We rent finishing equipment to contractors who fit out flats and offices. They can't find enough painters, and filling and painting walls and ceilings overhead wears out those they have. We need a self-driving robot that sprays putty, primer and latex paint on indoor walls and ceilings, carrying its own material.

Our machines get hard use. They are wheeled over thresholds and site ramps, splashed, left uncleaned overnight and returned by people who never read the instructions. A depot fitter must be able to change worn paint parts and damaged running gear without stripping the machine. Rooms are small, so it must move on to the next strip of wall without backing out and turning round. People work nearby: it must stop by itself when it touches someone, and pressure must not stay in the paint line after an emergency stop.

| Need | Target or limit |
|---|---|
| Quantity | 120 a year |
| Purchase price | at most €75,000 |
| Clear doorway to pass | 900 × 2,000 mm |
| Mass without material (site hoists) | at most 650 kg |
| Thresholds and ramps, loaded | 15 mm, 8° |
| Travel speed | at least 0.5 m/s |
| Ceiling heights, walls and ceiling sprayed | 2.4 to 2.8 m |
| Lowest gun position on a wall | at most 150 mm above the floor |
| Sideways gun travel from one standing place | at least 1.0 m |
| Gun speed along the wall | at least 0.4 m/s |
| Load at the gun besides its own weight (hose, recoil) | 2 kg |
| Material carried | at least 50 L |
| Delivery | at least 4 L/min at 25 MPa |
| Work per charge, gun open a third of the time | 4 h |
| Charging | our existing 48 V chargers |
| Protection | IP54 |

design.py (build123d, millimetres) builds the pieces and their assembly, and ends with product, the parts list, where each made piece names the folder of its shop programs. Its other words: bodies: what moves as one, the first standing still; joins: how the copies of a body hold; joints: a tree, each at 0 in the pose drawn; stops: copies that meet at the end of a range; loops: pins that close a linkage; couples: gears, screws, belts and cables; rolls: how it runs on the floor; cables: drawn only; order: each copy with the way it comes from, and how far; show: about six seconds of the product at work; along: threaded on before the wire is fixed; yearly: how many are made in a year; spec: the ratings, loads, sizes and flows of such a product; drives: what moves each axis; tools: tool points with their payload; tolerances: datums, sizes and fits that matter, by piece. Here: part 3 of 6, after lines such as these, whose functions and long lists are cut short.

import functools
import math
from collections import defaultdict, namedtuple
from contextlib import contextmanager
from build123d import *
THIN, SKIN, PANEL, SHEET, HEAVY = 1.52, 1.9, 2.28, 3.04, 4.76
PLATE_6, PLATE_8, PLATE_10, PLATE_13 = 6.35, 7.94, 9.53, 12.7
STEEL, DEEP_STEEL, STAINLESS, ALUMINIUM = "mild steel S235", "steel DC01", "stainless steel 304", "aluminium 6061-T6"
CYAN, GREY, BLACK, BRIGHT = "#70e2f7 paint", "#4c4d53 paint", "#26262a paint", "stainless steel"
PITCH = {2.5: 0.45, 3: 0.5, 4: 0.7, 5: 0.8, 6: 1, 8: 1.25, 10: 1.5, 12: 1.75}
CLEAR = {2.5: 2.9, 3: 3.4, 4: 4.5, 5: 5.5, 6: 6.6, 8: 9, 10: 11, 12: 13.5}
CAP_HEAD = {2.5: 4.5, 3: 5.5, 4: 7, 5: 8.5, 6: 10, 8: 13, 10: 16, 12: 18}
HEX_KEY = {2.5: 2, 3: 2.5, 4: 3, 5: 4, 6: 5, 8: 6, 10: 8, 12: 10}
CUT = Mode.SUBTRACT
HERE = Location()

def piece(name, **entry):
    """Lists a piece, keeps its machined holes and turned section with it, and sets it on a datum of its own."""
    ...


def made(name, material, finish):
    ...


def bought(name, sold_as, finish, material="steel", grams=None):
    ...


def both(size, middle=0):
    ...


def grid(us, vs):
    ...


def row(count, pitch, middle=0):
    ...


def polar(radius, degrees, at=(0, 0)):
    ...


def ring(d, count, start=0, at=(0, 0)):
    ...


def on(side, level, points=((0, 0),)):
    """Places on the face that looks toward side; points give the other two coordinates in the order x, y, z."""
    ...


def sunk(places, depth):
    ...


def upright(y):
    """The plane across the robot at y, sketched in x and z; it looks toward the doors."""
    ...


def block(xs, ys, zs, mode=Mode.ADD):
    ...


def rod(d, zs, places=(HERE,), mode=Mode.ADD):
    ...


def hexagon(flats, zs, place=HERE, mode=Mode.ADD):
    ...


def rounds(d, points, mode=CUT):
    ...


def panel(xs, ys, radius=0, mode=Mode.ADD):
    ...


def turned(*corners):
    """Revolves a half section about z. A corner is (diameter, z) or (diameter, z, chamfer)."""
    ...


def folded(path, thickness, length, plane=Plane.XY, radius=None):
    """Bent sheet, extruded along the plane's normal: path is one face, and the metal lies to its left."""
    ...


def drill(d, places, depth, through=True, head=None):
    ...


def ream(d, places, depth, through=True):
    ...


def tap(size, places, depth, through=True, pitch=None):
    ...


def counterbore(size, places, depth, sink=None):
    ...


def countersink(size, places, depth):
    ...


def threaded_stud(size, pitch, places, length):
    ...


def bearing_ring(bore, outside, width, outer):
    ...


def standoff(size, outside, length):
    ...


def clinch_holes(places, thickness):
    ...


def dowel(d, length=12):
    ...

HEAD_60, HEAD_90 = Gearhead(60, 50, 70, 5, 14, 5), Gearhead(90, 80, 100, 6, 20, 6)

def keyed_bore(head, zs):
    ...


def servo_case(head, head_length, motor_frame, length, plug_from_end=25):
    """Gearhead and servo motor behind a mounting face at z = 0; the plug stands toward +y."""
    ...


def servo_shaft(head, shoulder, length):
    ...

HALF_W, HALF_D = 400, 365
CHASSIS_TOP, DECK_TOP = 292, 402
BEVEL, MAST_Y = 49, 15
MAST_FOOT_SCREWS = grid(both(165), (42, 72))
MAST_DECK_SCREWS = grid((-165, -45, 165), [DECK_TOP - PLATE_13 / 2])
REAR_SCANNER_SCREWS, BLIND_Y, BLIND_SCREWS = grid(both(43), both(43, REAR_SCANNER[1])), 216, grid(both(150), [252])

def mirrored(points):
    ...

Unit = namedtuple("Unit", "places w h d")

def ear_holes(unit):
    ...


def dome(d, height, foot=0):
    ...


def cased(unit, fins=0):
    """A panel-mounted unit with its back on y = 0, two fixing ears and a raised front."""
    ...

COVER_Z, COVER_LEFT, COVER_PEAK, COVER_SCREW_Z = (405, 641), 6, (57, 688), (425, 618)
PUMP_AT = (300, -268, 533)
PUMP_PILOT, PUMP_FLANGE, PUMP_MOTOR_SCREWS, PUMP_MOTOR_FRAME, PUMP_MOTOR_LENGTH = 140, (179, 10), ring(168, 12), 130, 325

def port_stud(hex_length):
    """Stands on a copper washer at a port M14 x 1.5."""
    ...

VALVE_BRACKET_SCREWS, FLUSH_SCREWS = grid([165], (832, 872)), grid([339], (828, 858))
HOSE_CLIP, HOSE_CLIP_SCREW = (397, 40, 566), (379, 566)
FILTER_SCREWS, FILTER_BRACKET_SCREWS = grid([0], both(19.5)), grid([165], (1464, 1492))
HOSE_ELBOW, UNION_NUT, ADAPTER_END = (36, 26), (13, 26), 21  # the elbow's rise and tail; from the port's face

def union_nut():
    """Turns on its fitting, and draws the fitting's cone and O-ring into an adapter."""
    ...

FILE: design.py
@bought("Gauge", "pressure gauge 63 mm, 40 MPa, back entry M14 x 1.5", BRIGHT, STAINLESS, 220)
def make_gauge():
    with BuildPart() as gauge:
        port_stud(8)
        turned((0, 7), (63, 7, 2), (63, 39), (66, 39), (66, 46, 1), (57, 46), (57, 43), (0, 43))
    return gauge.part


@bought("Gauge dial", "pressure gauge 63 mm, 40 MPa, back entry M14 x 1.5", "white plastic", "PC")
def make_gauge_dial():
    with BuildPart() as dial:
        rod(57, (43, 45))
        with Locations(*(Rot(0, 0, a) * Pos(23, 0, 45) for a in range(-45, 226, 27))):
            Box(6, 1, 0.8, mode=CUT)
        with Locations(Rot(0, 0, 225) * Pos(8, 0, 45.3)):
            Box(26, 1.5, 0.6)
    return dial.part


@bought("Pressure sensor", "pressure transducer 40 MPa, 24 V 0.5 W, on an elbow with a union nut", BRIGHT, STAINLESS, 90)
def make_pressure_sensor():
    with BuildPart() as sensor:
        union_nut()
        rod(12, (UNION_NUT[1], 58))
        rod(18, (-8, 14), on("-y", 0, [(0, 52)]))
        add(Plane((0, -14, 52), z_dir=(0, -1, 0)) * dome(15, 6, 7))
    return sensor.part


@bought("Relief valve", "relief valve 27 MPa with a union nut and a 90 degree tube, stainless", BRIGHT, STAINLESS)
def make_relief_valve():
    with BuildPart() as valve:
        union_nut()
        with BuildLine(Plane.YZ) as path:
            FilletPolyline((0, UNION_NUT[1]), (0, 50), (75, 50), radius=18)
        with BuildSketch(Plane.XY.offset(UNION_NUT[1])):
            Circle(6.5)
        sweep(path=path.line)
    return valve.part


@bought("Hose elbow", "hose elbow with a union nut M14 x 1.5, 35 MPa, stainless", BRIGHT, STAINLESS)
def make_hose_elbow():
    rise, tail = HOSE_ELBOW
    with BuildPart() as elbow:
        union_nut()
        rod(17, (UNION_NUT[1], rise + 9))
        rod(15, (0, tail), on("+x", 0, [(0, rise)]))
        rod(9, (ADAPTER_END, rise + 5), mode=CUT)
        rod(8, (0, tail), on("+x", 0, [(0, rise)]), CUT)
    return elbow.part


# ================================================================ lift
# Both stages are a plate with two columns, two size 20 rails and a belt
Guide = namedtuple("Guide", "rail_w rail_h screw sink block_w block_l height holes")
GUIDE_20, GUIDE_15 = Guide(20, 17.5, 5, 8.5, 44, 77.5, 30, (32, 36)), Guide(15, 15, 4, 5.3, 34, 61.4, 28, (26, 26))
RAIL_PITCH, RAIL_GAP, STOP_L, STOP_W, STOP_H, BUFFER = 60, 0.5, 16, 42, 26, 12
BUFFERS = on("+z", STOP_L / 2, grid(both(16.5), [17]))
MAST_FOOT, COLUMN_L, COLUMN_X, COLUMN_W, COLUMN_D, STROKE = CHASSIS_TOP + PLATE_13, 1430, 116, 60, 40, 1100
MAST_MIDDLE, RAIL_L = MAST_FOOT + COLUMN_L / 2, COLUMN_L - 37
FIXED_WALL, FIXED_CORNER, IDLER_SLOT, LIFT_TAKE_UP, TRAVERSE_TAKE_UP = 6.35, 8, 11, 8, 6
SHOULDER, SEAT_END = 1.5, RAIL_L / 2 - 12  # a rail lies on a milled seat against a shoulder, which ends short of the stops
SEAT_LEVEL = COLUMN_D - SHOULDER
STAGE_STEP = PLATE_8 + SEAT_LEVEL + GUIDE_20.height
STAGE_Y, CARRIAGE_Y = MAST_Y + STAGE_STEP, MAST_Y + 2 * STAGE_STEP
BLOCK_Z = both((RAIL_L - STROKE - GUIDE_20.block_l) / 2 + RAIL_GAP - BUFFER, MAST_MIDDLE - STROKE / 2)
BLOCK_SCREWS = [(x + u, z + v) for x, z in grid(both(COLUMN_X), BLOCK_Z) for u, v in grid(*(both(h / 2) for h in GUIDE_20.holes))]
COLUMN_SCREW_Z = row(5, 260, 1180)
FIXED_PLATE_X, FIXED_PLATE_TOP, MOVING_PLATE_X, MOTOR_NOTCH = both(180), 1743, (-220, 190), ((-79, -9), 1646)
BELT_X, MOTOR_Z, IDLER_Z, CLAMP_Z = 44, 1694, 366, 480
Belt = namedtuple("Belt", "pitch teeth outside width back start")  # start: from the gearhead's face to the pulley
BELT_8M, BELT_5M = Belt(8, 24, 59.74, 30, 2.5, 20), Belt(5, 24, 37.06, 15, 1.7, 13)
CLAMP_T, CLAMP_H, CLAMP_TAPS, CLAMP_SCREWS = 25, 80, 15, grid((16, 60), both(28))
CLAMP_X = BELT_X - BELT_8M.outside / 2 - BELT_8M.back - CLAMP_T / 2
GUARD_Y, GUARD_W, GUARD_H, GUARD_LID_R, JACK_Z, JACK_L, STUD_COLLAR = (43, 59), 50, 55, 38, 6.2, 55, 26  # from a pulley's axis toward the other, and from the plate
GUARD_SCREWS = grid(both(15), [sum(GUARD_Y) / 2])
# The head of a steel screw, the dog, stands 1 to 3 mm in front of a limit switch at each end of its travel
DOG_X, DOG_Z, SLIDER_DOG_Z, SWITCH_SCREWS = COLUMN_X + COLUMN_W / 2 + 5, MAST_FOOT + 70, 621, (-28, -12)
SWITCH_Z = DOG_Z, DOG_Z + STROKE
HEAD_HOLES = mirrored([(159, 1739), (102, 1729), (102, 1718), (116, 1636), (116, 1576)]) + [(-88, 1739), (-4, 1739), *grid((-84, -4), (1677, 1716)), (116, 1694), (110, 1710), (158, 1710), (110, 1672), (158, 1672)]
STAGE_HEAD_HOLES = grid(both(30, -BELT_X), [1655])
CLIP_AT, CLIP_SCREW = (-206, 1711), 5
# Motors of 2.4 and 1.27 N m behind 20:1, and of 0.64 N m behind 10:1
LIFT_DRIVE = "servo gearmotor 48 V 750 W, 45 N m at its output, planetary gearhead, spring brake, multi-turn absolute encoder"
CARRIAGE_DRIVE = "servo gearmotor 48 V 400 W, 24 N m at its output, planetary gearhead, spring brake, multi-turn absolute encoder"
TRAVERSE_DRIVE = "servo gearmotor 48 V 200 W, 6 N m at its output, planetary gearhead, multi-turn absolute encoder"
LIFT_MOTOR_L, CARRIAGE_MOTOR_L, TRAVERSE_MOTOR_L = 290, 235, 160

# Cable chains: width, height, bend radius, link pitch, and the lengths of the two runs
Chain = namedtuple("Chain", "w h radius pitch runs")
LIFT_CHAIN, CARRIAGE_CHAIN, TRAVERSE_CHAIN = Chain(75, 35, 75, 47, (141, 1175)), Chain(50, 28, 50, 40, (80, 680)), Chain(36, 26, 50, 32, (320, 96))
CHAIN_KINDS, CHAIN_WALL = (LIFT_CHAIN, CARRIAGE_CHAIN, TRAVERSE_CHAIN), 4
LIFT_CHAIN_AT = (288.5, MAST_Y + PLATE_8 - LIFT_CHAIN.h / 2 + LIFT_CHAIN.radius, 1780 - LIFT_CHAIN.h / 2 - LIFT_CHAIN.radius)
CARRIAGE_CHAIN_AT = (221, CARRIAGE_Y - CARRIAGE_CHAIN.h / 2 - CARRIAGE_CHAIN.radius, 1305)
CHAIN_FOOT_SCREWS, LIFT_CHAIN_FOOT_SCREWS = grid([168], (1512, 1545)), grid([STAGE_Y + 19], (520, 548))
CARRIAGE_CHAIN_FOOT_SCREWS, PUMP_BACK_SCREWS = grid([168], (1228, 1256)), grid([168], (425, 522, 619))
STAGE_BOX, BOX_SIZE = (168, 720), Unit((), 36, 96, 32)

# Traverse
BEAM_Z, BEAM_HALF, BEAM_H, BEAM_D, BEAM_WEB, BEAM_FLANGE = 550, 392, 130, 40, 8, 16
CARRIAGE_REAR, CARRIAGE_HALF, SPACER_X = CARRIAGE_Y + PLATE_10, 163, 150
BEAM_FRONT = CARRIAGE_REAR + PLATE_6  # the stage's cover band runs between carriage plate and beam
BEAM_REAR, BEAM_TOP = BEAM_FRONT + BEAM_D, BEAM_Z + BEAM_H / 2
BEAM_SCREWS = grid(both(SPACER_X), both(58, BEAM_Z))
TRAVERSE, TRAVERSE_RAIL_Z, TRAVERSE_PULLEY_X, SLIDER_BLOCK_X = 540, both(45, BEAM_Z), 360, 31
TRAVERSE_RAIL_L = TRAVERSE + 2 * (SLIDER_BLOCK_X + BUFFER - RAIL_GAP) + GUIDE_15.block_l
SLIDER_X, SLIDER_Y, SLIDER_FOOT = -TRAVERSE / 2, BEAM_REAR + GUIDE_15.height, BEAM_Z - 72
SLIDER_SCREWS = [(x + u, z + v) for x, z in grid(both(SLIDER_BLOCK_X), TRAVERSE_RAIL_Z) for u, v in grid(*(both(h / 2) for h in GUIDE_15.holes))]
HOLDER_SCREWS, TRAY_SCREWS, TOW_SCREWS = grid(both(16), [BEAM_Z + 11]), grid(both(SPACER_X + 1), [362]), grid((5, 31), [SLIDER_Y + PLATE_13 / 2])
TRAVERSE_CHAIN_AT = (-315, BEAM_FRONT + 26, SLIDER_FOOT - SHEET - TRAVERSE_CHAIN.h / 2 - TRAVERSE_CHAIN.radius)
TRAY_TOP = TRAVERSE_CHAIN_AT[2] - TRAVERSE_CHAIN.radius - TRAVERSE_CHAIN.h / 2
CHAINS = [Pos(*LIFT_CHAIN_AT), Pos(*CARRIAGE_CHAIN_AT), Pos(*TRAVERSE_CHAIN_AT) * Rot(90, 0, 0) * Rot(0, -90, 0)]
CHAIN_FACES = [(1, 1), (1, -1), (-1, -1)]  # each end bears on its bracket with its inner (1) or outer (-1) face
CARRIAGE_BOX = (80, BEAM_FRONT + BEAM_D / 2)
TRAVERSE_SWITCHES = [Pos(x, BEAM_REAR, BEAM_TOP) for x in both(TRAVERSE / 2)]

# Covers against the spray
BAND_HALF, BAND_T, COVER_BAR, BAND_SCREWS = 135, 1.5, 16, grid(row(3, 90), [0])
BAR_Y = CARRIAGE_Y - GUIDE_20.height + STOP_H
COVER_BARS = [Pos(0, BAR_Y, z) for z in both(RAIL_L / 2 + RAIL_GAP + STOP_L / 2, MAST_MIDDLE)]
BAR_SCREWS = [(x + u, 0) for x in both(COLUMN_X) for u in both(8)]
PULL_SCREWS = [COVER_BARS[0] * on(side, x, [(COVER_BAR / 2, 0)])[0] for side, x in zip(("-x", "+x"), both(BAND_HALF))]
SHIELD_Y, SHIELD_Z, SHIELD_SCREWS = SLIDER_Y + PLATE_13 + 3.5, (BEAM_Z - BEAM_H / 2, BEAM_TOP + 10), grid((BEAM_FRONT + 10, BEAM_REAR - 10), both(BEAM_H / 2 - 8, BEAM_Z))
BLIND = "roll-up way cover 270 wide, 1200 long, with spring cassette and pull bar"


def track(x, y, z=MAST_MIDDLE):
    """The frame of a rail: z along it, y out of the face that it lies on."""
    return Pos(x, y, z)


def rail_holes(length):
    return on("+y", 0, grid([0], row(int((length - 20) // RAIL_PITCH) + 1, RAIL_PITCH)))


def stop_places(length):
    return [Rot(0, a, 0) * Pos(0, 0, -length / 2 - RAIL_GAP - STOP_L / 2) for a in (0, 180)]


STOP_SCREWS = on("+y", 0, grid(both(8), [0]))
NIP_BLOCKS = [Pos(x, BEAM_REAR, BEAM_Z) * Rot(0, 90, 0) for x in both(TRAVERSE_PULLEY_X - 37)]
TRAVERSE_TRACKS = [Pos(0, BEAM_REAR, z) * Rot(0, 90, 0) for z in TRAVERSE_RAIL_Z]


def chain_screws(which, end):
    """On the face of a chain's end link, in the chain's frame; end 0 is the fixed one."""
    kind, face = CHAIN_KINDS[which], CHAIN_FACES[which][end]
    side = (-1, 1)[end]
    return on("+y" if side * face < 0 else "-y", side * (kind.radius - face * kind.h / 2), grid(both(kind.w / 2 - 10), [16 - kind.runs[end]]))


def chain_holes(which, end):
    return [CHAINS[which] * p for p in chain_screws(which, end)]


def rail(guide, length):
    with BuildPart() as bar:
        with BuildSketch(Plane.XY.offset(-length / 2)):
            panel(both(guide.rail_w / 2), (0, guide.rail_h))
            for side in (1, -1):
                panel((side * guide.rail_w / 2, side * (guide.rail_w / 2 - 2.2)), (0.3 * guide.rail_h, 0.62 * guide.rail_h), mode=CUT)
        extrude(amount=length)
        counterbore(guide.screw, sunk(rail_holes(length), -guide.rail_h), guide.rail_h, guide.sink)
    return bar.part


def rail_block(guide):
    with BuildPart() as runner:
        with BuildSketch(Plane.XY.offset(-guide.block_l / 2)):
            panel(both(guide.block_w / 2), (4.5, guide.height))
            panel(both(guide.rail_w / 2 + 0.05), (0.62 * guide.rail_h - 0.05, guide.rail_h + 0.05), mode=CUT)
            panel(both(guide.rail_w / 2 + 0.05), (0, 0.3 * guide.rail_h + 0.05), mode=CUT)
            panel(both(guide.rail_w / 2 - 2.15), (0, guide.rail_h), mode=CUT)
        extrude(amount=guide.block_l)
        for side in (1, -1):  # end caps with wipers
            block(both(guide.block_w / 2), (guide.height - 1, guide.height), (side * guide.block_l / 2, side * (guide.block_l / 2 - 12)), CUT)
        tap(guide.screw, on("+y", guide.height, grid(*(both(h / 2) for h in guide.holes))), guide.screw + 1)
    return runner.part


@bought("Lift rail", "profile rail guide size 20", "steel")
def make_lift_rail():
    return rail(GUIDE_20, RAIL_L)


@bought("Lift block", "profile rail guide size 20", "steel", grams=300)
def make_lift_block():
    return rail_block(GUIDE_20)


@bought("Traverse rail", "profile rail guide size 15", "steel")
def make_traverse_rail():
    return rail(GUIDE_15, TRAVERSE_RAIL_L)


@bought("Traverse block", "profile rail guide size 15", "steel", grams=180)
def make_traverse_block():
    return rail_block(GUIDE_15)


def screwed_block(width):
    block(both(width / 2), (0, STOP_H), both(STOP_L / 2))
    counterbore(5, sunk(STOP_SCREWS, -STOP_H), STOP_H, 9)


@made("Nip block", ALUMINIUM, "aluminium")
def make_nip_block():  # keeps fingers out from between the traverse belt and its pulleys
    with BuildPart() as guard:
        screwed_block(31)
    return guard.part


@made("End stop", ALUMINIUM, "aluminium")
def make_end_stop():
    with BuildPart() as stop:
        screwed_block(STOP_W)
        tap(4, BUFFERS, STOP_L)
    return stop.part


@bought("Buffer", "polyurethane buffer 12 x 12 with an M4 stud", "#c8452a rubber", "TPU")
def make_buffer():
    with BuildPart() as buffer:
        turned((0, 0), (BUFFER, 0), (BUFFER, BUFFER, 1), (0, BUFFER))
        threaded_stud(4, 0.7, [HERE], 10)
    return buffer.part


def switch_holes(place):
    return [place * s for s in on("+x", 0, grid(SWITCH_SCREWS, [0]))]


@bought("Limit switch", "inductive limit switch 24 V 0.3 W, range 5", "#e8b400 plastic", "PBT-GF30", 40)
def make_limit_switch():
    with BuildPart() as switch:
        block((0, 9), (-35, 19), both(9))
        drill(CLEAR[3], sunk(switch_holes(HERE), -9), 9)
    return switch.part


def mast_plate_holes(y, side, head):
    """Motor seat, idler slot and the guards' holes."""
    with BuildSketch(upright(y)) as seat:
        rounds(head.pilot + 0.4, [(side * BELT_X, MOTOR_Z)], Mode.ADD)
        with Locations((side * BELT_X, IDLER_Z)):
            SlotCenterToCenter(2 * LIFT_TAKE_UP, IDLER_SLOT, rotation=90)
    extrude(seat.sketch, amount=-PLATE_8, mode=CUT)
    drill(CLEAR[head.screw], on("-y", y, ring(head.circle, 4, 45, (side * BELT_X, MOTOR_Z))), PLATE_8)
    tap(6, on("-y", y, [(side * BELT_X + x, z) for x, out in GUARD_SCREWS for z in (MOTOR_Z - out, IDLER_Z + out)]), PLATE_8)


@made("Fixed mast plate", STEEL, GREY)
def make_fixed_mast_plate():
    with BuildPart() as plate:
        with BuildSketch(upright(MAST_Y)) as outline:
            panel(FIXED_PLATE_X, (MAST_FOOT, FIXED_PLATE_TOP))
            chamfer(outline.vertices().group_by(Axis.Y)[-1], 7)
            panel(MOTOR_NOTCH[0], (MOTOR_NOTCH[1], FIXED_PLATE_TOP), mode=CUT)
            rounds(16, [(-165, 345)])
        extrude(amount=-PLATE_8)
        mast_plate_holes(MAST_Y, 1, HEAD_90)
        drill(4, on("-y", MAST_Y, HEAD_HOLES), PLATE_8)
        drill(8, on("-y", MAST_Y, mirrored([(146, 1721)])), PLATE_8)
        drill(CLEAR[8] + 1, on("-y", MAST_Y, MAST_DECK_SCREWS), PLATE_8)
        tap(6, on("-y", MAST_Y, VALVE_BRACKET_SCREWS + FILTER_BRACKET_SCREWS + CHAIN_FOOT_SCREWS + PUMP_BACK_SCREWS), PLATE_8)
    return plate.part


def rail_seat(wall):
    """In a rail's frame."""
    block((-GUIDE_20.rail_w / 2, COLUMN_W / 2), (0, SHOULDER), both(COLUMN_L / 2), CUT)
    for side in (1, -1):
        block(both(COLUMN_W / 2), (0, SHOULDER), (side * SEAT_END, side * COLUMN_L / 2), CUT)
    tap(5, rail_holes(RAIL_L) + [stop * s for stop in stop_places(RAIL_L) for s in STOP_SCREWS], wall)

def column_switches(side):
    return [Pos(side * COLUMN_W / 2, 0, z - MAST_MIDDLE) * Rot(0, 180 * (side < 0), 0) for z in SWITCH_Z]


@made("Fixed column", STEEL, GREY)
def make_fixed_column():
    wall = FIXED_WALL
    with BuildPart() as column:
        with BuildSketch(Plane.XY.offset(-COLUMN_L / 2)):
            panel(both(COLUMN_W / 2), (-SEAT_LEVEL, SHOULDER), FIXED_CORNER)
            panel(both(COLUMN_W / 2 - wall), (wall - SEAT_LEVEL, SHOULDER - wall), FIXED_CORNER - wall, CUT)
        extrude(amount=COLUMN_L)
        rail_seat(wall - SHOULDER)
        tap(3, [h for place in column_switches(-1) for h in switch_holes(place)], wall)
    return column.part


@made("Mast foot", STEEL, GREY)
def make_mast_foot():
    with BuildPart() as foot:
        block(FIXED_PLATE_X, (MAST_Y, MAST_Y + 73), (CHASSIS_TOP, MAST_FOOT))
        drill(CLEAR[10] + 0.5, on("+z", MAST_FOOT, MAST_FOOT_SCREWS), PLATE_13)
    return foot.part


@made("Moving mast plate", ALUMINIUM, GREY)
def make_moving_mast_plate():
    with BuildPart() as plate:
        with BuildSketch(upright(STAGE_Y)):
            panel(MOVING_PLATE_X, (MAST_FOOT, MAST_FOOT + COLUMN_L), 4)
        extrude(amount=-PLATE_8)
        mast_plate_holes(STAGE_Y, -1, HEAD_60)
        drill(CLEAR[5], on("-y", STAGE_Y, BLOCK_SCREWS + grid(both(COLUMN_X), COLUMN_SCREW_Z)), PLATE_8)
        countersink(6, on("+y", STAGE_Y + PLATE_8, grid([CLAMP_X], both(CLAMP_TAPS, CLAMP_Z))), PLATE_8)
        tap(5, on("-y", STAGE_Y, CARRIAGE_CHAIN_FOOT_SCREWS + [CLIP_AT]), PLATE_8)
        tap(4, on("-y", STAGE_Y, [(STAGE_BOX[0], STAGE_BOX[1] + z) for _, z in ear_holes(BOX_SIZE)]), PLATE_8)
        tap(8, on("-y", STAGE_Y, [(-DOG_X, DOG_Z)]), PLATE_8)
        drill(6, on("-y", STAGE_Y, ring(HEAD_90.circle, 4, 45, (BELT_X, MOTOR_Z))), PLATE_8)  # let a key in to the lift motor's screws
        drill(4, on("-y", STAGE_Y, STAGE_HEAD_HOLES), PLATE_8)
        drill(16, on("-y", STAGE_Y, [(STAGE_BOX[0], CLAMP_Z + 140)]), PLATE_8)  # cable way
    return plate.part


COLUMN_WALL, COLUMN_LAND = 7, 10
COLUMN_HOLLOW = [(s * x, y + SHOULDER) for s in (1, -1) for x, y in ((8, COLUMN_LAND - COLUMN_D), (10, COLUMN_WALL - COLUMN_D), (COLUMN_W / 2 - COLUMN_WALL, COLUMN_WALL - COLUMN_D),
                                                         (COLUMN_W / 2 - COLUMN_WALL, -COLUMN_WALL), (15, -COLUMN_WALL), (12, -COLUMN_LAND))[::s]]
COLUMN_FOOT_SCREWS = [(x - COLUMN_X, z - MAST_MIDDLE) for x, z in BLOCK_SCREWS if x > 0]


@made("Moving column", "aluminium 6063-T6", "aluminium")
def make_moving_column():
    with BuildPart() as column:
        with BuildSketch(Plane.XY.offset(-COLUMN_L / 2)):
            panel(both(COLUMN_W / 2), (-SEAT_LEVEL, SHOULDER))
            Polygon(*COLUMN_HOLLOW, align=None, mode=CUT)
        extrude(amount=COLUMN_L)
        rail_seat(COLUMN_LAND - SHOULDER)
        for x, z in COLUMN_FOOT_SCREWS:  # lets the screws and their driver in
            level = SHOULDER * (x < 0)
            drill(10, on("+y", level, [(x, z)]), COLUMN_LAND + 1 - SHOULDER + level)
        drill(CLEAR[5], on("-y", -SEAT_LEVEL, COLUMN_FOOT_SCREWS), COLUMN_WALL)
        tap(5, on("-y", -SEAT_LEVEL, [(0, z - MAST_MIDDLE) for z in COLUMN_SCREW_Z]), COLUMN_LAND)
        tap(3, [h for place in column_switches(1) for h in switch_holes(place)], COLUMN_WALL)
        tap(5, on("+x", COLUMN_W / 2, [(y - STAGE_Y - PLATE_8 - SEAT_LEVEL, z - MAST_MIDDLE) for y, z in LIFT_CHAIN_FOOT_SCREWS]), COLUMN_WALL)
    return column.part


@bought("Cable clip", "screw-on cable tie mount", "#55565a plastic", "PA6")
def make_cable_clip():
    with BuildPart() as clip:
        block(both(12), both(7), (0, 3))
        drill(CLEAR[CLIP_SCREW], on("+z", 3), 3)
    return clip.part


@bought("Lift motor", LIFT_DRIVE, "#f2f2f2 paint", "aluminium", 6800)
def make_lift_motor():
    return servo_case(HEAD_90, 110, 80, LIFT_MOTOR_L)


@bought("Lift motor shaft", LIFT_DRIVE, "steel")
def make_lift_motor_shaft():
    return servo_shaft(HEAD_90, BELT_8M.start, BELT_8M.start + BELT_8M.width + 5.5)


@bought("Carriage motor", CARRIAGE_DRIVE, "#f2f2f2 paint", "aluminium", 3100)
def make_carriage_motor():
    return servo_case(HEAD_60, 80, 58, CARRIAGE_MOTOR_L)


@bought("Carriage motor shaft", CARRIAGE_DRIVE, "steel")
def make_carriage_motor_shaft():
    return servo_shaft(HEAD_60, BELT_8M.start, BELT_8M.start + BELT_8M.width + 5.5)


@bought("Traverse motor", TRAVERSE_DRIVE, "#f2f2f2 paint", "aluminium", 1900)
def make_traverse_motor():
    return servo_case(HEAD_60, 62, 58, TRAVERSE_MOTOR_L)


@bought("Traverse motor shaft", TRAVERSE_DRIVE, "steel")
def make_traverse_motor_shaft():
    return servo_shaft(HEAD_60, BELT_5M.start, BELT_5M.start + BELT_5M.width + 5.5)


def pulley(belt, head=None, bore=None):
    """Along z from its gearhead's face, with a tooth on +x."""
    low, high, flange = belt.start, belt.start + belt.width + 6, belt.outside + 7
    with BuildPart() as wheel:
        turned((0, low), (flange, low), (flange, low + 2), (belt.outside, low + 2), (belt.outside, high - 2), (flange, high - 2), (flange, high), (0, high))
        rod(0.64 * belt.pitch, (low + 2, high - 2), on("+z", 0, ring(belt.outside - 0.2 * belt.pitch, belt.teeth, 180 / belt.teeth)), CUT)
        keyed_bore(head, (low, high)) if head else rod(bore + 0.1, (low, high), mode=CUT)
    return wheel.part


def idler_stud(belt, start):
    end = belt.start + belt.width + 6
    with BuildPart() as stud:
        turned((0, start), (STUD_COLLAR, start), (STUD_COLLAR, belt.start - 0.1), (17, belt.start - 0.1), (17, end + 0.1), (24, end + 0.1), (24, end + 3), (0, end + 3))
        tap(10, on("-z", start), 22)
    return stud.part


def toothed_belt(belt, centres):
    """Its back, in the driving pulley's frame: the idler lies toward +y, and the clamped strand bears on the +x side."""
    inner = belt.outside + 2
    with BuildPart() as loop:
        with BuildSketch(Plane.XY.offset(belt.start + 3)):
            with Locations((-1, centres / 2)):
                SlotCenterToCenter(centres, inner + 2 * belt.back, rotation=90)
                SlotCenterToCenter(centres, inner, rotation=90, mode=CUT)
        extrude(amount=belt.width)
    return loop.part


@bought("Lift pulley", "timing pulley 24-8M-30, bore 20 with keyway", "aluminium", "aluminium")
def make_lift_pulley():
    return pulley(BELT_8M, HEAD_90)


@bought("Carriage pulley", "timing pulley 24-8M-30, bore 14 with keyway", "aluminium", "aluminium")
def make_carriage_pulley():
    return pulley(BELT_8M, HEAD_60)


@bought("Traverse pulley", "timing pulley 24-5M-15, bore 14 with keyway", "aluminium", "aluminium")
def make_traverse_pulley():
    return pulley(BELT_5M, HEAD_60)


@bought("Lift idler", "idler pulley 24-8M-30 on a ball bearing stud", "aluminium", "aluminium")
def make_lift_idler():
    return pulley(BELT_8M, bore=17)


@bought("Lift idler stud", "idler pulley 24-8M-30 on a ball bearing stud", "steel")
def make_lift_idler_stud():
    return idler_stud(BELT_8M, PLATE_8)


@bought("Traverse idler", "idler pulley 24-5M-15 on a ball bearing stud", "aluminium", "aluminium")
def make_traverse_idler():
    return pulley(BELT_5M, bore=17)


@bought("Traverse idler stud", "idler pulley 24-5M-15 on a ball bearing stud", "steel")
def make_traverse_idler_stud():
    return idler_stud(BELT_5M, BEAM_WEB)


@bought("Lift belt", "endless toothed belt 8M, 356 teeth, 30 wide, polyurethane with steel cords", "black rubber", "TPU")
def make_lift_belt():
    return toothed_belt(BELT_8M, MOTOR_Z - IDLER_Z)


@bought("Traverse belt", "endless toothed belt 5M, 312 teeth, 15 wide, polyurethane with steel cords", "black rubber", "TPU")
def make_traverse_belt():
    return toothed_belt(BELT_5M, 2 * TRAVERSE_PULLEY_X)


@made("Guard block", ALUMINIUM, "aluminium")
def make_guard_block():  # fills the nip between the strands; at an idler it carries the screw that tensions the belt
    with BuildPart() as guard:
        block(both(GUARD_W / 2), GUARD_Y, (0, GUARD_H))
        drill(CLEAR[6], on("+z", GUARD_H, GUARD_SCREWS), GUARD_H)
        tap(6, on("+y", GUARD_Y[1], [(0, JACK_Z)]), GUARD_Y[1] - GUARD_Y[0])
    return guard.part


@bought("Jack screw, thread lock", f"fully threaded socket cap screw M6 x {JACK_L}", "blackened steel")
def make_jack_screw():
    with BuildPart() as jack:
        threaded_stud(6, PITCH[6], [HERE], JACK_L)
        rod(CAP_HEAD[6], (0, 6))
        hexagon(HEX_KEY[6], (2.7, 6), mode=CUT)
    return jack.part


@made("Guard lid", STEEL, GREY)
def make_guard_lid():
    with BuildPart() as lid:
        with BuildSketch():
            Circle(GUARD_LID_R)
            panel(both(GUARD_W / 2), (0, GUARD_Y[1]))
            rounds(CLEAR[6], GUARD_SCREWS)
        extrude(amount=SHEET)
    return lid.part


@made("Belt clamp", ALUMINIUM, "aluminium")
def make_belt_clamp():  # y from the face of the plate that carries the belt
    with BuildPart() as clamp:
        block(both(CLAMP_T / 2), (11, STAGE_STEP), both(CLAMP_H / 2))
        drill(CLEAR[5], on("-x", -CLAMP_T / 2, CLAMP_SCREWS), CLAMP_T)
        tap(6, on("+y", STAGE_STEP, grid([0], both(CLAMP_TAPS))), 12.5, through=False)
    return clamp.part


@bought("Clamp plate", "toothed clamp plate for belt 8M 30", "aluminium", "aluminium")
def make_clamp_plate():  # grips ten teeth of the unbroken belt
    face = CLAMP_T / 2 + BELT_8M.back
    with BuildPart() as plate:
        block((face, face + 9), (10, 66), both(CLAMP_H / 2))
        tap(5, on("-x", face, CLAMP_SCREWS), 9)
    return plate.part


@bought("Belt holder", "belt holder with a toothed slot for belt 5M 15", "aluminium", "aluminium")
def make_belt_holder():
    strand = BEAM_Z + BELT_5M.outside / 2
    with BuildPart() as holder:
        block(both(25), (BEAM_REAR + 7, SLIDER_Y), (BEAM_Z + 6, BEAM_Z + 27))
        block(both(25), (BEAM_REAR, BEAM_REAR - BEAM_WEB + BELT_5M.start + 3.5 + BELT_5M.width), (strand, strand + BELT_5M.back), CUT)
        tap(4, on("+y", SLIDER_Y, HOLDER_SCREWS), 10)
    return holder.part


def cable_chain(which):
    """The bend's centre at the origin, both runs toward -z."""
    kind = CHAIN_KINDS[which]
    inner, outer, wall, bar = kind.radius - kind.h / 2, kind.radius + kind.h / 2, CHAIN_WALL, 3
    bend_links, gap = round(math.pi * kind.radius / kind.pitch), 4
    links = [[-(k + 0.5) * kind.pitch for k in range(int(run // kind.pitch) - 1)] for run in kind.runs]
    with BuildPart() as chain:
        with BuildSketch(Plane.YZ) as band:
            Circle(outer)
            Circle(inner, mode=CUT)
            panel(both(outer), (-outer, 0), mode=CUT)
            for side, run in zip((-1, 1), kind.runs):
                panel((side * inner, side * outer), (-run, 0))
        for x in (-kind.w / 2, kind.w / 2 - wall):
            extrude(Pos(x, 0, 0) * band.sketch, amount=wall, dir=(1, 0, 0))
        with BuildSketch(Plane.YZ.offset(-kind.w / 2)) as lids:
            for radius in (outer - 1, inner + 1 + bar):
                Circle(radius)
                Circle(radius - bar, mode=CUT)
            panel(both(outer), (-outer, 0), mode=CUT)
            with PolarLocations(kind.radius, bend_links + 1, 0, 180, endpoint=True):
                Rectangle(kind.h, gap, mode=CUT)
            for radius in (outer - 1 - bar / 2, inner + 1 + bar / 2):
                with Locations(*((side * radius, z) for side, zs in zip((-1, 1), links) for z in zs)):
                    Rectangle(bar, kind.pitch - gap)
        extrude(lids.sketch, amount=kind.w)
        backs = [Rot(a, 0, 0) * on("+y", outer - 1)[0] for a in row(bend_links, 180 / bend_links, 90)] + on("-y", 1 - outer, grid([0], links[0]))
        with Locations(*(back * Pos(x, y) for back in backs for x, y in grid(both(0.3 * kind.w), both(4)))):  # slots of the lids' catches
            Box(5, 1.5, 3, mode=CUT)
        pivots = [*(polar(kind.radius, a) for a in row(bend_links + 1, 180 / bend_links, 90)), *((side * kind.radius, z - kind.pitch / 2) for side, zs in zip((-1, 1), links) for z in zs)]
        rod(kind.h / 3, (-1, 0), on("+x", kind.w / 2, pivots) + on("-x", -kind.w / 2, pivots), CUT)
        add(chain_end(which, 0))
    return chain.part


def chain_end(which, end):
    kind, face, side = CHAIN_KINDS[which], CHAIN_FACES[which][end], (-1, 1)[end]
    level = kind.radius - face * kind.h / 2
    with BuildPart() as link:
        block(both(kind.w / 2 - CHAIN_WALL - 0.05 * end), (side * level, side * (level + face * 5)), (-kind.runs[end], 32 - kind.runs[end]))
        tap(4, chain_screws(which, end), 5)
    return link.part


def chain_pieces(which, name):
    kind = CHAIN_KINDS[which]
    sold_as = f"cable chain {kind.w} x {kind.h}, radius {kind.radius}, with end links and their brass M4 inserts"
    return bought(name, sold_as, "#424244 plastic", "PA6")(lambda: cable_chain(which)), bought(f"{name} end", sold_as, "#424244 plastic", "PA6")(lambda: chain_end(which, 1))


make_lift_chain, make_lift_chain_end = chain_pieces(0, "Lift chain")
make_carriage_chain, make_carriage_chain_end = chain_pieces(1, "Carriage chain")
make_traverse_chain, make_traverse_chain_end = chain_pieces(2, "Traverse chain")


@made("Pump back", STEEL, GREY)
def make_pump_back():  # shuts the pump's room toward the wall, round the end of its motor
    (x, _, z), half = PUMP_AT, PUMP_MOTOR_FRAME / 2 + 7
    with BuildPart() as back:
        with BuildSketch(upright(MAST_Y + PLATE_8)):
            panel((154, HALF_W), (DECK_TOP + 1, COVER_Z[1]), 4)
            with Locations((x, z)):
                Rectangle(2 * half, 2 * half, mode=CUT)
            panel((274, 320), (438, z), 8, CUT)  # hose way
            rounds(CLEAR[6], PUMP_BACK_SCREWS)
        extrude(amount=-SHEET)
        tap(4, on("+y", MAST_Y + PLATE_8 + SHEET, [HOSE_CLIP_SCREW]), SHEET)
    return back.part


@made("Lift chain foot", STEEL, GREY)
def make_lift_chain_foot():
    right = LIFT_CHAIN_AT[0] + LIFT_CHAIN.w / 2 + 4
    with BuildPart() as foot:
        with BuildSketch(upright(MAST_Y + PLATE_8)):
            Polygon((154, 1501), (right, 1501), (right, 1598), (246, 1598), (246, 1528), (182, 1528), (182, 1556), (154, 1556), align=None)
            rounds(CLEAR[6], CHAIN_FOOT_SCREWS)
        extrude(amount=-HEAVY)
        rod(CLEAR[4] + 0.5, (0, HEAVY), chain_holes(0, 0), CUT)
    return foot.part


@made("Lift chain arm", STEEL, GREY)
def make_lift_chain_arm():
    side, face, low = COLUMN_X + COLUMN_W / 2, LIFT_CHAIN_AT[1] + LIFT_CHAIN.radius - LIFT_CHAIN.h / 2, 508
    with BuildPart() as arm:
        folded([(LIFT_CHAIN_AT[0] + LIFT_CHAIN.w / 2, face), (side, face), (side, STAGE_Y + PLATE_8 + 1)], HEAVY, 52, Plane.XY.offset(low), radius=5)
        rod(CLEAR[5], (0, HEAVY), on("+x", side, LIFT_CHAIN_FOOT_SCREWS), CUT)
        rod(CLEAR[4] + 0.5, (0, HEAVY), chain_holes(0, 1), CUT)
    return arm.part


@made("Carriage chain foot", STEEL, GREY)
def make_carriage_chain_foot():
    face = CARRIAGE_CHAIN_AT[1] - CARRIAGE_CHAIN.radius + CARRIAGE_CHAIN.h / 2 + SHEET
    with BuildPart() as foot:
        folded([(247, face), (186, face), (186, STAGE_Y), (154, STAGE_Y)], SHEET, 50, Plane.XY.offset(1217), radius=4)
        rod(CLEAR[5], (0, SHEET), on("-y", STAGE_Y, CARRIAGE_CHAIN_FOOT_SCREWS), CUT)
        rod(CLEAR[4] + 0.5, (0, SHEET), chain_holes(1, 0), CUT)
    return foot.part


@bought("Junction box", "sealed junction box with keyed plugs and terminals, 60 V 25 A", "#8d9299 plastic", "PA6", 180)
def make_junction_box():
    return cased(BOX_SIZE)


@made("Cover bar", ALUMINIUM, "aluminium")
def make_cover_bar():  # across the stage's end stops
    with BuildPart() as bar:
        block(both(BAND_HALF), (0, COVER_BAR), both(COVER_BAR / 2))
        counterbore(5, on("+y", COVER_BAR, BAR_SCREWS), COVER_BAR)
        tap(4, on("+y", COVER_BAR, BAND_SCREWS), COVER_BAR)
        tap(3, [COVER_BARS[0].inverse() * s for s in PULL_SCREWS], 4.5, through=False)
    return bar.part


@bought("Cover band", "cover band 270 x 1.5 for a linear axis, polyurethane on fabric, cut and punched", "#2f3034 rubber", "TPU")
def make_cover_band():  # stretched over the stage's rails and belt
    with BuildPart() as band:
        with BuildSketch(upright(BAR_Y + COVER_BAR)):
            panel(both(BAND_HALF), both(COLUMN_L / 2, MAST_MIDDLE))
            rounds(CLEAR[4], [(x, bar.position.Z) for bar in COVER_BARS for x, _ in BAND_SCREWS])
        extrude(amount=-BAND_T)
    return band.part


@made("Band clamp", STAINLESS, BRIGHT)
def make_band_clamp():
    with BuildPart() as strip:
        block(both(BAND_HALF - 2), (0, SHEET), both(COVER_BAR / 2))
        countersink(4, on("+y", SHEET, BAND_SCREWS), SHEET)
    return strip.part


@bought("Blind cassette", BLIND, "aluminium", "aluminium", 900)
def make_blind_cassette():  # as the stage rises, its band shuts the room under it and the fixed rails; drawn rolled up
    y, (foot_x, foot_y) = BLIND_Y, BLIND_SCREWS[1]
    with BuildPart() as cassette:
        with BuildSketch(Plane.YZ.offset(-BAND_HALF)) as section:
            panel(both(22, y), (CHASSIS_TOP, CHASSIS_TOP + 44))
            fillet(section.vertices().group_by(Axis.Y)[-1], 12)
            panel((y - 30, y), (CHASSIS_TOP, MAST_FOOT - 0.1))
        extrude(amount=2 * BAND_HALF)
        for side in (1, -1):
            block((side * (BAND_HALF - 10), side * (foot_x + 8)), (y - 12, foot_y + 8), (CHASSIS_TOP, CHASSIS_TOP + 4))
        drill(CLEAR[5], on("+z", CHASSIS_TOP + 4, BLIND_SCREWS), 4)
    return cassette.part


@bought("Blind pull bar", BLIND, "zinc steel")
def make_blind_pull_bar():
    rear, zs = BLIND_Y - 24, (MAST_FOOT, MAST_FOOT + COVER_BAR)
    with BuildPart() as bar:
        block(both(BAND_HALF + 3), (BAR_Y + 2, rear), zs)
        block(both(BAND_HALF), (BAR_Y, rear - 4), zs, CUT)
        drill(CLEAR[3], sunk(PULL_SCREWS, -3), 3)
    return bar.part


# ================================================================ carriage and traverse
@made("Carriage plate", ALUMINIUM, "aluminium")
def make_carriage_plate():
    half = CARRIAGE_HALF
    with BuildPart() as plate:
        with BuildSketch(upright(CARRIAGE_Y)) as outline:
            Polygon((-half, 324), (half, 324), (half, 590), (247, 590), (247, 660), (185, 660), (185, BEAM_TOP), (-half, BEAM_TOP), align=None)
            fillet(outline.vertices(), 6)
        extrude(amount=-PLATE_10)
        counterbore(5, on("+y", CARRIAGE_REAR, BLOCK_SCREWS), PLATE_10, 5.2)
        countersink(6, on("+y", CARRIAGE_REAR, grid([-CLAMP_X], both(CLAMP_TAPS, CLAMP_Z))), PLATE_10)
        drill(CLEAR[4] + 0.5, sunk(chain_holes(1, 1), -PLATE_10), PLATE_10)
        tap(6, on("+y", CARRIAGE_REAR, BEAM_SCREWS), PLATE_10)
        tap(5, on("+y", CARRIAGE_REAR, TRAY_SCREWS), PLATE_10)
        tap(8, on("+y", CARRIAGE_REAR, [(DOG_X, DOG_Z)]), PLATE_10)
    return plate.part


@made("Beam spacer", ALUMINIUM, "aluminium")
def make_beam_spacer():
    with BuildPart() as spacer:
        block(both(11), (0, PLATE_6), both(BEAM_H / 2))
        drill(CLEAR[6], on("-y", 0, [(0, z - BEAM_Z) for _, z in BEAM_SCREWS[:2]]), PLATE_6)
    return spacer.part


TRAVERSE_SWITCH_PLACES = [place * Rot(0, -90, 0) for place in TRAVERSE_SWITCHES]
CARRIAGE_BOX_PLACE = Pos(*CARRIAGE_BOX, BEAM_TOP) * Rot(0, 0, 90) * Rot(-90, 0, 0)


@made("Traverse beam", "aluminium 6063-T6", "aluminium")
def make_traverse_beam():
    with BuildPart() as beam:
        with BuildSketch(Plane.YZ.offset(-BEAM_HALF)):
            panel((BEAM_FRONT, BEAM_REAR), both(BEAM_H / 2, BEAM_Z))
            panel((BEAM_FRONT, BEAM_REAR - BEAM_WEB), both(BEAM_H / 2 - BEAM_FLANGE, BEAM_Z), mode=CUT)
        extrude(amount=2 * BEAM_HALF)
        with BuildSketch(upright(BEAM_REAR)):
            rounds(HEAD_60.pilot + 0.2, [(-TRAVERSE_PULLEY_X, BEAM_Z)], Mode.ADD)
            with Locations((TRAVERSE_PULLEY_X, BEAM_Z)):
                SlotCenterToCenter(2 * TRAVERSE_TAKE_UP, IDLER_SLOT)
        extrude(amount=BEAM_WEB, mode=CUT)
        drill(CLEAR[5], on("+y", BEAM_REAR, ring(HEAD_60.circle, 4, 45, (-TRAVERSE_PULLEY_X, BEAM_Z))), BEAM_WEB)
        counterbore(6, on("+y", BEAM_REAR, BEAM_SCREWS), BEAM_D)
        tap(4, [t * h for t in TRAVERSE_TRACKS for h in rail_holes(TRAVERSE_RAIL_L)], BEAM_WEB)
        tap(5, [TRAVERSE_TRACKS[1] * stop * s for stop in stop_places(TRAVERSE_RAIL_L) for s in STOP_SCREWS], 10, through=False)
        tap(5, [at * s for at in NIP_BLOCKS for s in STOP_SCREWS], BEAM_WEB)
        tap(3, [h for place in TRAVERSE_SWITCH_PLACES for h in switch_holes(place)], 9, through=False)
        tap(4, [CARRIAGE_BOX_PLACE * h for h in on("-y", 0, ear_holes(BOX_SIZE))], 9, through=False)
        drill(18, on("+z", BEAM_TOP, [(-20, BEAM_FRONT + 16)]), BEAM_FLANGE)  # cable way
        tap(4, on("+x", BEAM_HALF, SHIELD_SCREWS) + on("-x", -BEAM_HALF, SHIELD_SCREWS), 9, through=False)
    return beam.part


@made("Traverse shield", "aluminium 5052-H32", GREY)
def make_traverse_shield():  # keeps the spray off rails and belt; the slider runs behind it
    half, rear = BEAM_HALF + SHEET, SHIELD_Y + SHEET
    with BuildPart() as shield:
        folded([(half, BEAM_FRONT), (half, rear), (-half, rear), (-half, BEAM_FRONT)], SHEET, SHIELD_Z[1] - SHIELD_Z[0], Plane.XY.offset(SHIELD_Z[0]), radius=4)
        rod(CLEAR[4] + 0.5, (-SHEET, 0), on("+x", half, SHIELD_SCREWS) + on("-x", -half, SHIELD_SCREWS), CUT)
    return shield.part


@made("Chain tray", STEEL, GREY)
def make_chain_tray():
    rear, front, under = TRAVERSE_CHAIN_AT[1] + TRAVERSE_CHAIN.w / 2 + 8, BEAM_FRONT + 8, TRAY_TOP - SHEET
    with BuildPart() as tray:
        folded([(front, under), (rear + SHEET, under), (rear + SHEET, TRAY_TOP + 24)], SHEET, 335 + CARRIAGE_HALF, Plane.YZ.offset(-335), radius=4)
        for x, z in TRAY_SCREWS:  # a tab on each side of the cover band
            folded([(CARRIAGE_REAR, z + 7.5), (CARRIAGE_REAR, under), (front + 5, under)], SHEET, 24, Plane.YZ.offset(x - 12), radius=4)
        rod(CLEAR[5], (0, SHEET), on("+y", CARRIAGE_REAR, TRAY_SCREWS), CUT)
        rod(8, (0, SHEET), on("+y", rear, TRAY_SCREWS), CUT)  # let the driver in
        rod(CLEAR[4] + 0.5, (0, SHEET), chain_holes(2, 0), CUT)
    return tray.part


# ================================================================ arm
# A joint's frame has z on its axis and z = 0 on its output flange. Swing and yaw are the large size, pitch and twist the small one
Joint = namedtuple("Joint", "d flange flange_circle flange_screw case_circle case_screw wave stator rotor collar_r collar_t root_screw root_screws")
LARGE = Joint(80, 50, 40, 6, 70, 4, 44, 60, 36, 48, 40, 6, grid(both(32), (-31, -15)))  # flange ISO 9409-1-40-4-M6
SMALL = Joint(62, 40, 31.5, 5, 53, 3, 32, 44, 26, 38, 32, 5, grid(both(26), (-26, -12)))  # flange ISO 9409-1-31.5-4-M5
CASE_Z, HOUSING_END, SHIELD_END, BRAKE_END, CAP_END = (-15, -43), -78, -87, -100, -117
WEB_Z, STATOR_Z, WAVE_Z, FRONT_BEARING, REAR_BEARING = (-46, -54), (-55.5, -74.5), (-31, -42), -54, -81
SHAFT_D, ROTOR_SEAT, BEARING_D, BEARING_W, SHAFT_END = 10, 14, 19, 5, -101
JOURNAL, STUB_END, BEARING_SEAT, FLANGE_PLAY = SHAFT_D + 0.005, 8, BEARING_D + 0.02, 0.06  # k5 and H7: only the turning ring is tight
CAP_BORE, DRIVER_D, DRIVER_Z, DRIVER_SCREWS, BRAKE_D, BRAKE_SCREWS = 46, 44, -109, ring(36, 2, 90), 36, ring(29, 2)
LEAD_HOLES, SOCKET_Z, CAP_SCREW_TURN = [polar(19.6, a) for a in row(3, 20, 130)], -97, 60  # a hole for each phase
RECESS, COLLAR_FACE, COLLAR_ROOT = 2, -3, 50  # the flange sinks into its link; the collar's face and root, from the joint's origin
UPPER_ARM, ARM_W, ARM_T, ARM_FLOOR, WRIST_PLATE_T, PITCH_Z, ROLL_OUT, ROLL_ARM_T = 330, 72, 38, 12, PLATE_13, 436, 160, 12
ARM_POCKET_W, ARM_COVER_SCREWS, ARM_CABLE_HOLE = 54, grid(row(3, 140, UPPER_ARM / 2), both(31)), (UPPER_ARM / 2, 0)
GUN_PLATE_T, GUN_PLATE_W, GUN_OUT, GUN_SCREWS, GUN_TIP, GUN_PORTS = PLATE_13, 68, 340, grid([0], both(27)), 42, (-24, -48)
GUN_SLOT_W, GUN_SLOT_X = 42, both(109, -GUN_OUT / 2)

# The forearm hangs under the upper arm, and the twist turns the gun round a circle: square to the wall, it reaches from 100 to 2970 above the floor
SWING_AT = (SLIDER_X, SLIDER_Y + PLATE_13 + COLLAR_ROOT, BEAM_TOP + 58)
SWING = Pos(*SWING_AT)
YAW = SWING * Pos(UPPER_ARM, 0)
PITCH_AT = Pos(SWING_AT[0] + UPPER_ARM + 2 * COLLAR_ROOT + WRIST_PLATE_T, SWING_AT[1], PITCH_Z)
PITCH_JOINT = PITCH_AT * Pos(0, COLLAR_ROOT + RECESS, 0) * Rot(-90, 0, 90)
ROLL = PITCH_AT * Rot(0, 90, 0) * Pos(0, 0, ROLL_OUT)  # stowed level, with the gun on top
GUN_AT = ROLL * Pos(-GUN_OUT, 0)
SWING_COLLAR, YAW_COLLAR, PITCH_COLLAR, ROLL_COLLAR = SWING * Rot(0, 0, -90), YAW, PITCH_JOINT * Rot(0, 0, 90), ROLL * Rot(0, 0, 90)

# A live swivel on each axis of the arm, so that the paint hose neither twists nor stretches. Its housing's tail points to +x
SWIVEL_SCREWS, SWIVEL_TAIL, SWIVEL_PORTS = grid([0], both(SMALL.case_circle / 2)), 38, (24, 46)
SWIVEL_Z = TRAVERSE_CHAIN_AT[2] + TRAVERSE_CHAIN.radius - SWIVEL_PORTS[0]
SWIVELS = [Pos(*SWING_AT[:2], SWIVEL_Z), Pos(YAW.position.X, SWING_AT[1], SWIVEL_Z) * Rot(0, 0, -90),
           PITCH_COLLAR * Pos(0, 0, CAP_END) * Rot(180, 0, 0), ROLL * Pos(0, 0, GUN_PLATE_T - RECESS) * Rot(0, 0, 180)]
SPINDLE_TURNS = 0, -90, 180, 90
SWIVEL_BRACKET_SCREWS = on("-x", YAW.position.X + COLLAR_ROOT, grid(both(9, SWING_AT[1]), [SWIVEL_Z - 19]))
SWIVEL = "live paint swivel 1/4 inch, 35 MPa, stainless, with flange and two hose tails"
LARGE_GEAR = "strain wave gear unit size 20, 100:1, crossed roller output bearing, lip seal"
SMALL_GEAR = "strain wave gear unit size 17, 100:1, crossed roller output bearing, lip seal"
LARGE_MOTOR, SMALL_MOTOR = "frameless servo motor 60 x 19, 48 V 200 W, 0.7 N m", "frameless servo motor 44 x 19, 48 V 100 W, 0.26 N m"
JOINT_BRAKE = "spring-applied brake 36 mm, 0.6 N m, 24 V 4 W"


def flange_screws(size):
    return ring(size.flange_circle, 4, 45)


def flange_pin(size):
    return [(size.flange_circle / 2, 0)]


def case_screws(size):
    return ring(size.case_circle, 6, 30)


def cap_screws(size):
    return ring(size.case_circle, 3, CAP_SCREW_TURN)


def root_holes(size):
    """On the root of a collar, which looks toward +x."""
    return on("+x", COLLAR_ROOT, size.root_screws)


def flange_seat(size, place, thickness, sink=None):
    """Seats a link on an output flange: recess, dowel and screws. place lies on the flange, with z into the link."""
    rod(size.flange + FLANGE_PLAY, (-RECESS, 0), [place], CUT)
    ream(size.flange_screw + 0.03, [place * p for p in on("-z", 0, flange_pin(size))], thickness)
    screws = [place * p for p in on("+z", thickness, flange_screws(size))]
    counterbore(size.flange_screw, screws, thickness, sink) if sink else drill(CLEAR[size.flange_screw], screws, thickness)


def gear_case(size):
    front, back = CASE_Z
    with BuildPart() as case:
        turned((size.flange + 0.2, front), (size.d, front, 0.5), (size.d, back), (size.stator, back), (size.stator, WEB_Z[0] + 0.5, 0.4), (size.wave + 2, WEB_Z[0] + 0.5),
               (size.wave + 2, -30.1), (size.flange + 0.2, -30.1))
        drill(CLEAR[size.case_screw], on("+z", front, case_screws(size)), front - back)
    return case.part


def gear_output(size):
    with BuildPart() as output:
        turned((0, -4), (size.flange / 2, -4), (size.flange / 2, 0), (size.flange, 0, 0.5), (size.flange, -30),
               (size.wave + 1.8, -30), (size.wave + 1.8, WAVE_Z[1]), (size.wave + 0.1, WAVE_Z[1]), (size.wave + 0.1, -30), (0, -30))  # with its flexspline
        tap(size.flange_screw, on("+z", 0, flange_screws(size)), 16)
        rod(size.flange_screw, (-6, 0), on("+z", 0, flange_pin(size)), CUT)
    return output.part


def sleeve(bore, outside, zs):
    with BuildPart() as tube:
        turned((bore, zs[0], 0.3), (outside, zs[0], 0.3), (outside, zs[1], 0.3), (bore, zs[1], 0.3))
    return tube.part


def joint_housing(size):
    front, pilot, seat = CASE_Z[1], size.stator + 0.04, size.stator + 0.06
    with BuildPart() as housing:
        turned((pilot, front, 0.4), (size.d, front), (size.d, HOUSING_END), (seat, HOUSING_END, 0.4), (seat, STATOR_Z[0]), (size.stator - 4, STATOR_Z[0]), (size.stator - 4, WEB_Z[1]),
               (BEARING_SEAT, WEB_Z[1], 0.3), (BEARING_SEAT, FRONT_BEARING + BEARING_W), (16.5, FRONT_BEARING + BEARING_W), (16.5, WEB_Z[0]), (pilot, WEB_Z[0]))
        tap(size.case_screw, on("+z", front, case_screws(size)), 12, through=False)
        tap(3, on("-z", HOUSING_END, cap_screws(size)), 9, through=False)
    return housing.part


def end_shield(size):
    nose, back, spigot = REAR_BEARING + BEARING_W, HOUSING_END - 4, CAP_BORE - 0.06
    with BuildPart() as shield:
        turned((BEARING_SEAT, nose, 0.3), (size.stator, nose, 0.4), (size.stator, HOUSING_END), (size.d, HOUSING_END), (size.d, back), (spigot, back), (spigot, back - 1.5),
               (spigot - 2.3, back - 1.5), (spigot - 2.3, back - 3.5), (spigot, back - 3.5), (spigot, SHIELD_END, 0.4), (16.5, SHIELD_END), (16.5, REAR_BEARING), (BEARING_SEAT, REAR_BEARING))
        drill(CLEAR[3], on("+z", HOUSING_END, cap_screws(size)), 4)
        tap(3, on("-z", SHIELD_END, BRAKE_SCREWS), nose - SHIELD_END)
        drill(3, on("-z", SHIELD_END, LEAD_HOLES), nose - SHIELD_END)
    return shield.part


def joint_cap(size):
    mouth = HOUSING_END - 4
    with BuildPart() as cap:
        turned((CAP_BORE, mouth, 0.6), (size.d, mouth), (size.d, CAP_END, 1.5), (0, CAP_END), (0, DRIVER_Z - 1.5), (30, DRIVER_Z - 1.5), (30, DRIVER_Z), (CAP_BORE, DRIVER_Z))
        counterbore(3, on("-z", CAP_END, cap_screws(size)), mouth - CAP_END, 6.5)
        tap(2.5, on("+z", DRIVER_Z, DRIVER_SCREWS), 5, through=False)
        rod(16, (0, 2), on("+x", size.d / 2 - 1.2, [(0, SOCKET_Z)]), CUT)
        tap(12, on("+x", size.d / 2 - 1.2, [(0, SOCKET_Z)]), (size.d - CAP_BORE) / 2, pitch=1)
        if size is SMALL:
            tap(4, on("-z", CAP_END, SWIVEL_SCREWS), 9, through=False)
    return cap.part


def collar(size):
    back = COLLAR_FACE - size.collar_t
    with BuildPart() as clamp:
        with BuildSketch(Plane.XY.offset(back)):
            Circle(size.collar_r)
            panel((0, COLLAR_ROOT), both(size.collar_r))
            Circle(size.flange / 2 + 1, mode=CUT)
        extrude(amount=size.collar_t)
        rod(size.d + 0.08, (back, CASE_Z[0]), mode=CUT)
        counterbore(size.case_screw, on("+z", COLLAR_FACE, case_screws(size)), COLLAR_FACE - CASE_Z[0], 5)
        tap(size.root_screw, root_holes(size), 2 * size.root_screw + 2, through=False)
    return clamp.part


def joint_pieces(label, size, gear, motor):
    """The pieces that differ between the two sizes of joint."""
    return namedtuple("Set", "case output wave stator rotor")(
        bought(f"{label} gear case", gear, "steel", grams=7 * size.d)(lambda: gear_case(size)),
        bought(f"{label} gear output", gear, "steel", grams=4 * size.flange)(lambda: gear_output(size)),
        bought(f"{label} wave generator", gear, "steel")(lambda: sleeve(STUB_END, size.wave, WAVE_Z)),
        bought(f"{label} stator", motor, "copper", "steel")(lambda: sleeve(size.rotor + 1, size.stator, STATOR_Z)),
        bought(f"{label} rotor", motor, "steel")(lambda: sleeve(ROTOR_SEAT + 0.04, size.rotor, (STATOR_Z[0] - 2, STATOR_Z[1] + 2))))

LARGE_SET, SMALL_SET = joint_pieces("Large", LARGE, LARGE_GEAR, LARGE_MOTOR), joint_pieces("Small", SMALL, SMALL_GEAR, SMALL_MOTOR)


@made("Large housing", ALUMINIUM, "aluminium")
def make_large_housing():
    return joint_housing(LARGE)


@made("Small housing", ALUMINIUM, "aluminium")
def make_small_housing():
    return joint_housing(SMALL)


@made("Large end shield", ALUMINIUM, "aluminium")
def make_large_end_shield():
    return end_shield(LARGE)


@made("Small end shield", ALUMINIUM, "aluminium")
def make_small_end_shield():
    return end_shield(SMALL)


@made("Large joint cap", ALUMINIUM, CYAN)
def make_large_joint_cap():
    return joint_cap(LARGE)


@made("Small joint cap", ALUMINIUM, CYAN)
def make_small_joint_cap():
    return joint_cap(SMALL)


@made("Large collar", ALUMINIUM, GREY)
def make_large_collar():
    return collar(LARGE)


@made("Small collar", ALUMINIUM, GREY)
def make_small_collar():
    return collar(SMALL)


@made("Rotor shaft", "steel C45", "steel")
def make_rotor_shaft():  # its ends are stepped, so that the bearings pass the seats of wave generator and brake
    stub, rear, brake = STUB_END + 0.02, REAR_BEARING + BEARING_W + 0.1, SHIELD_END - 1  # leaves end play
    with BuildPart() as shaft:
        turned((0, WAVE_Z[0]), (stub, WAVE_Z[0], 0.5), (stub, WAVE_Z[1]), (JOURNAL, WAVE_Z[1], 0.3), (JOURNAL, FRONT_BEARING), (12.6, FRONT_BEARING), (12.6, FRONT_BEARING - 1),
               (ROTOR_SEAT, FRONT_BEARING - 1, 0.3), (ROTOR_SEAT, STATOR_Z[1] + 2), (17, STATOR_Z[1] + 2), (17, rear + 1), (12.6, rear + 1), (12.6, rear), (JOURNAL, rear),
               (JOURNAL, brake, 0.3), (stub, brake), (stub, SHAFT_END, 0.5), (0, SHAFT_END))
    return shaft.part


@piece("Rotor bearing inner", bought="BEARING 6800")
def make_rotor_bearing_inner():
    return bearing_ring(SHAFT_D, BEARING_D, BEARING_W, outer=False)


@piece("Rotor bearing outer", bought="BEARING 6800")
def make_rotor_bearing_outer():
    return bearing_ring(SHAFT_D, BEARING_D, BEARING_W, outer=True)


@bought("Joint brake", JOINT_BRAKE, "zinc steel")
def make_joint_brake():
    with BuildPart() as brake:
        add(sleeve(18.2, BRAKE_D, (SHIELD_END, BRAKE_END)))
        counterbore(3, on("-z", BRAKE_END, BRAKE_SCREWS), SHIELD_END - BRAKE_END, 3)
    return brake.part


@bought("Joint brake hub", JOINT_BRAKE, "steel")
def make_joint_brake_hub():
    return sleeve(STUB_END, 18, (SHIELD_END - 1, BRAKE_END + 2))


@piece("Encoder magnet", bought="MAGNET 6x2.5")
def make_encoder_magnet():
    with BuildPart() as magnet:
        rod(6, (0, 2.5))
    return magnet.part


@bought("Joint driver", "round servo driver module 48 V 10 A with multi-turn absolute magnetic encoder, brake output, 24 V switched output and CAN", "green plastic", "FR4", 25)
def make_joint_driver():
    with BuildPart() as driver:
        rod(DRIVER_D, (DRIVER_Z, DRIVER_Z + 1.6))
        block(both(2.5), both(2.5), (DRIVER_Z, SHAFT_END - 4))  # encoder chip
        for x, y in grid(both(12), row(3, 6.5)):  # bridge
            block(both(2.5, x), both(2.5, y), (DRIVER_Z, DRIVER_Z + 2.8))
        drill(CLEAR[2.5], on("+z", DRIVER_Z + 1.6, DRIVER_SCREWS), 1.6)
    return driver.part


@bought("Lead bush", "cable bush 2.2 x 3 x 11, silicone", "white rubber", "silicone")
def make_lead_bush():
    return standoff(2.2, 3.2, REAR_BEARING + BEARING_W - SHIELD_END)


@piece("Cap seal", bought="ORING 43x1.5")
def make_cap_seal():
    with BuildPart() as seal:
        Torus(22.25, 0.75)
    return seal.part


@bought("Joint socket", "Y-coded M12 hybrid panel socket, four power pins 48 V 6 A and four for the bus", "nickel", "brass")
def make_joint_socket():
    with BuildPart() as socket:
        threaded_stud(12, 1, [HERE], 6)
        turned((0, 0), (15, 0), (15, 4), (12, 4), (12, 14), (0, 14))
    return socket.part


@piece("Large dowel", bought="ISO2338 6x12")
def make_large_dowel():
    return dowel(6)


@piece("Small dowel", bought="ISO2338 5x12")
def make_small_dowel():
    return dowel(5)


@made("Slider", ALUMINIUM, GREY)
def make_slider():
    rear, top = SLIDER_Y + PLATE_13, SWING_AT[2] + COLLAR_FACE
    with BuildPart() as slider:
        block(both(60), (SLIDER_Y, rear), (SLIDER_FOOT, top))
        counterbore(4, on("+y", rear, SLIDER_SCREWS + HOLDER_SCREWS), PLATE_13, 4.7)
        drill(CLEAR[6], sunk([Pos(-SLIDER_X, 0, 0) * SWING_COLLAR * h for h in root_holes(LARGE)], -PLATE_13), PLATE_13)
        tap(8, on("+y", rear, [(0, SLIDER_DOG_Z)]), PLATE_13)
        tap(5, on("-z", SLIDER_FOOT, TOW_SCREWS), 9, through=False)
    return slider.part


@made("Tow plate", STEEL, GREY)
def make_tow_plate():  # draws the traverse chain, and carries the swing's swivel
    web, top = SLIDER_Y + PLATE_13 + 10, SLIDER_FOOT
    path = [(SWING_AT[1] + 36, SWIVEL_Z), (web, SWIVEL_Z), (web, top), (TRAVERSE_CHAIN_AT[1] - TRAVERSE_CHAIN.w / 2, top)]
    with BuildPart() as plate:
        folded(path, SHEET, 72, Plane.YZ.offset(SLIDER_X - 14), radius=4)
        rod(CLEAR[5], (-SHEET, 0), on("+z", top, [(SLIDER_X + x, y) for x, y in TOW_SCREWS]), CUT)
        rod(CLEAR[4] + 0.5, (0, SHEET), chain_holes(2, 1), CUT)
        clinch_holes(swivel_holes(0), SHEET)
    return plate.part


def swivel_holes(k):
    return [SWIVELS[k] * s for s in on("+z", 0, SWIVEL_SCREWS)]
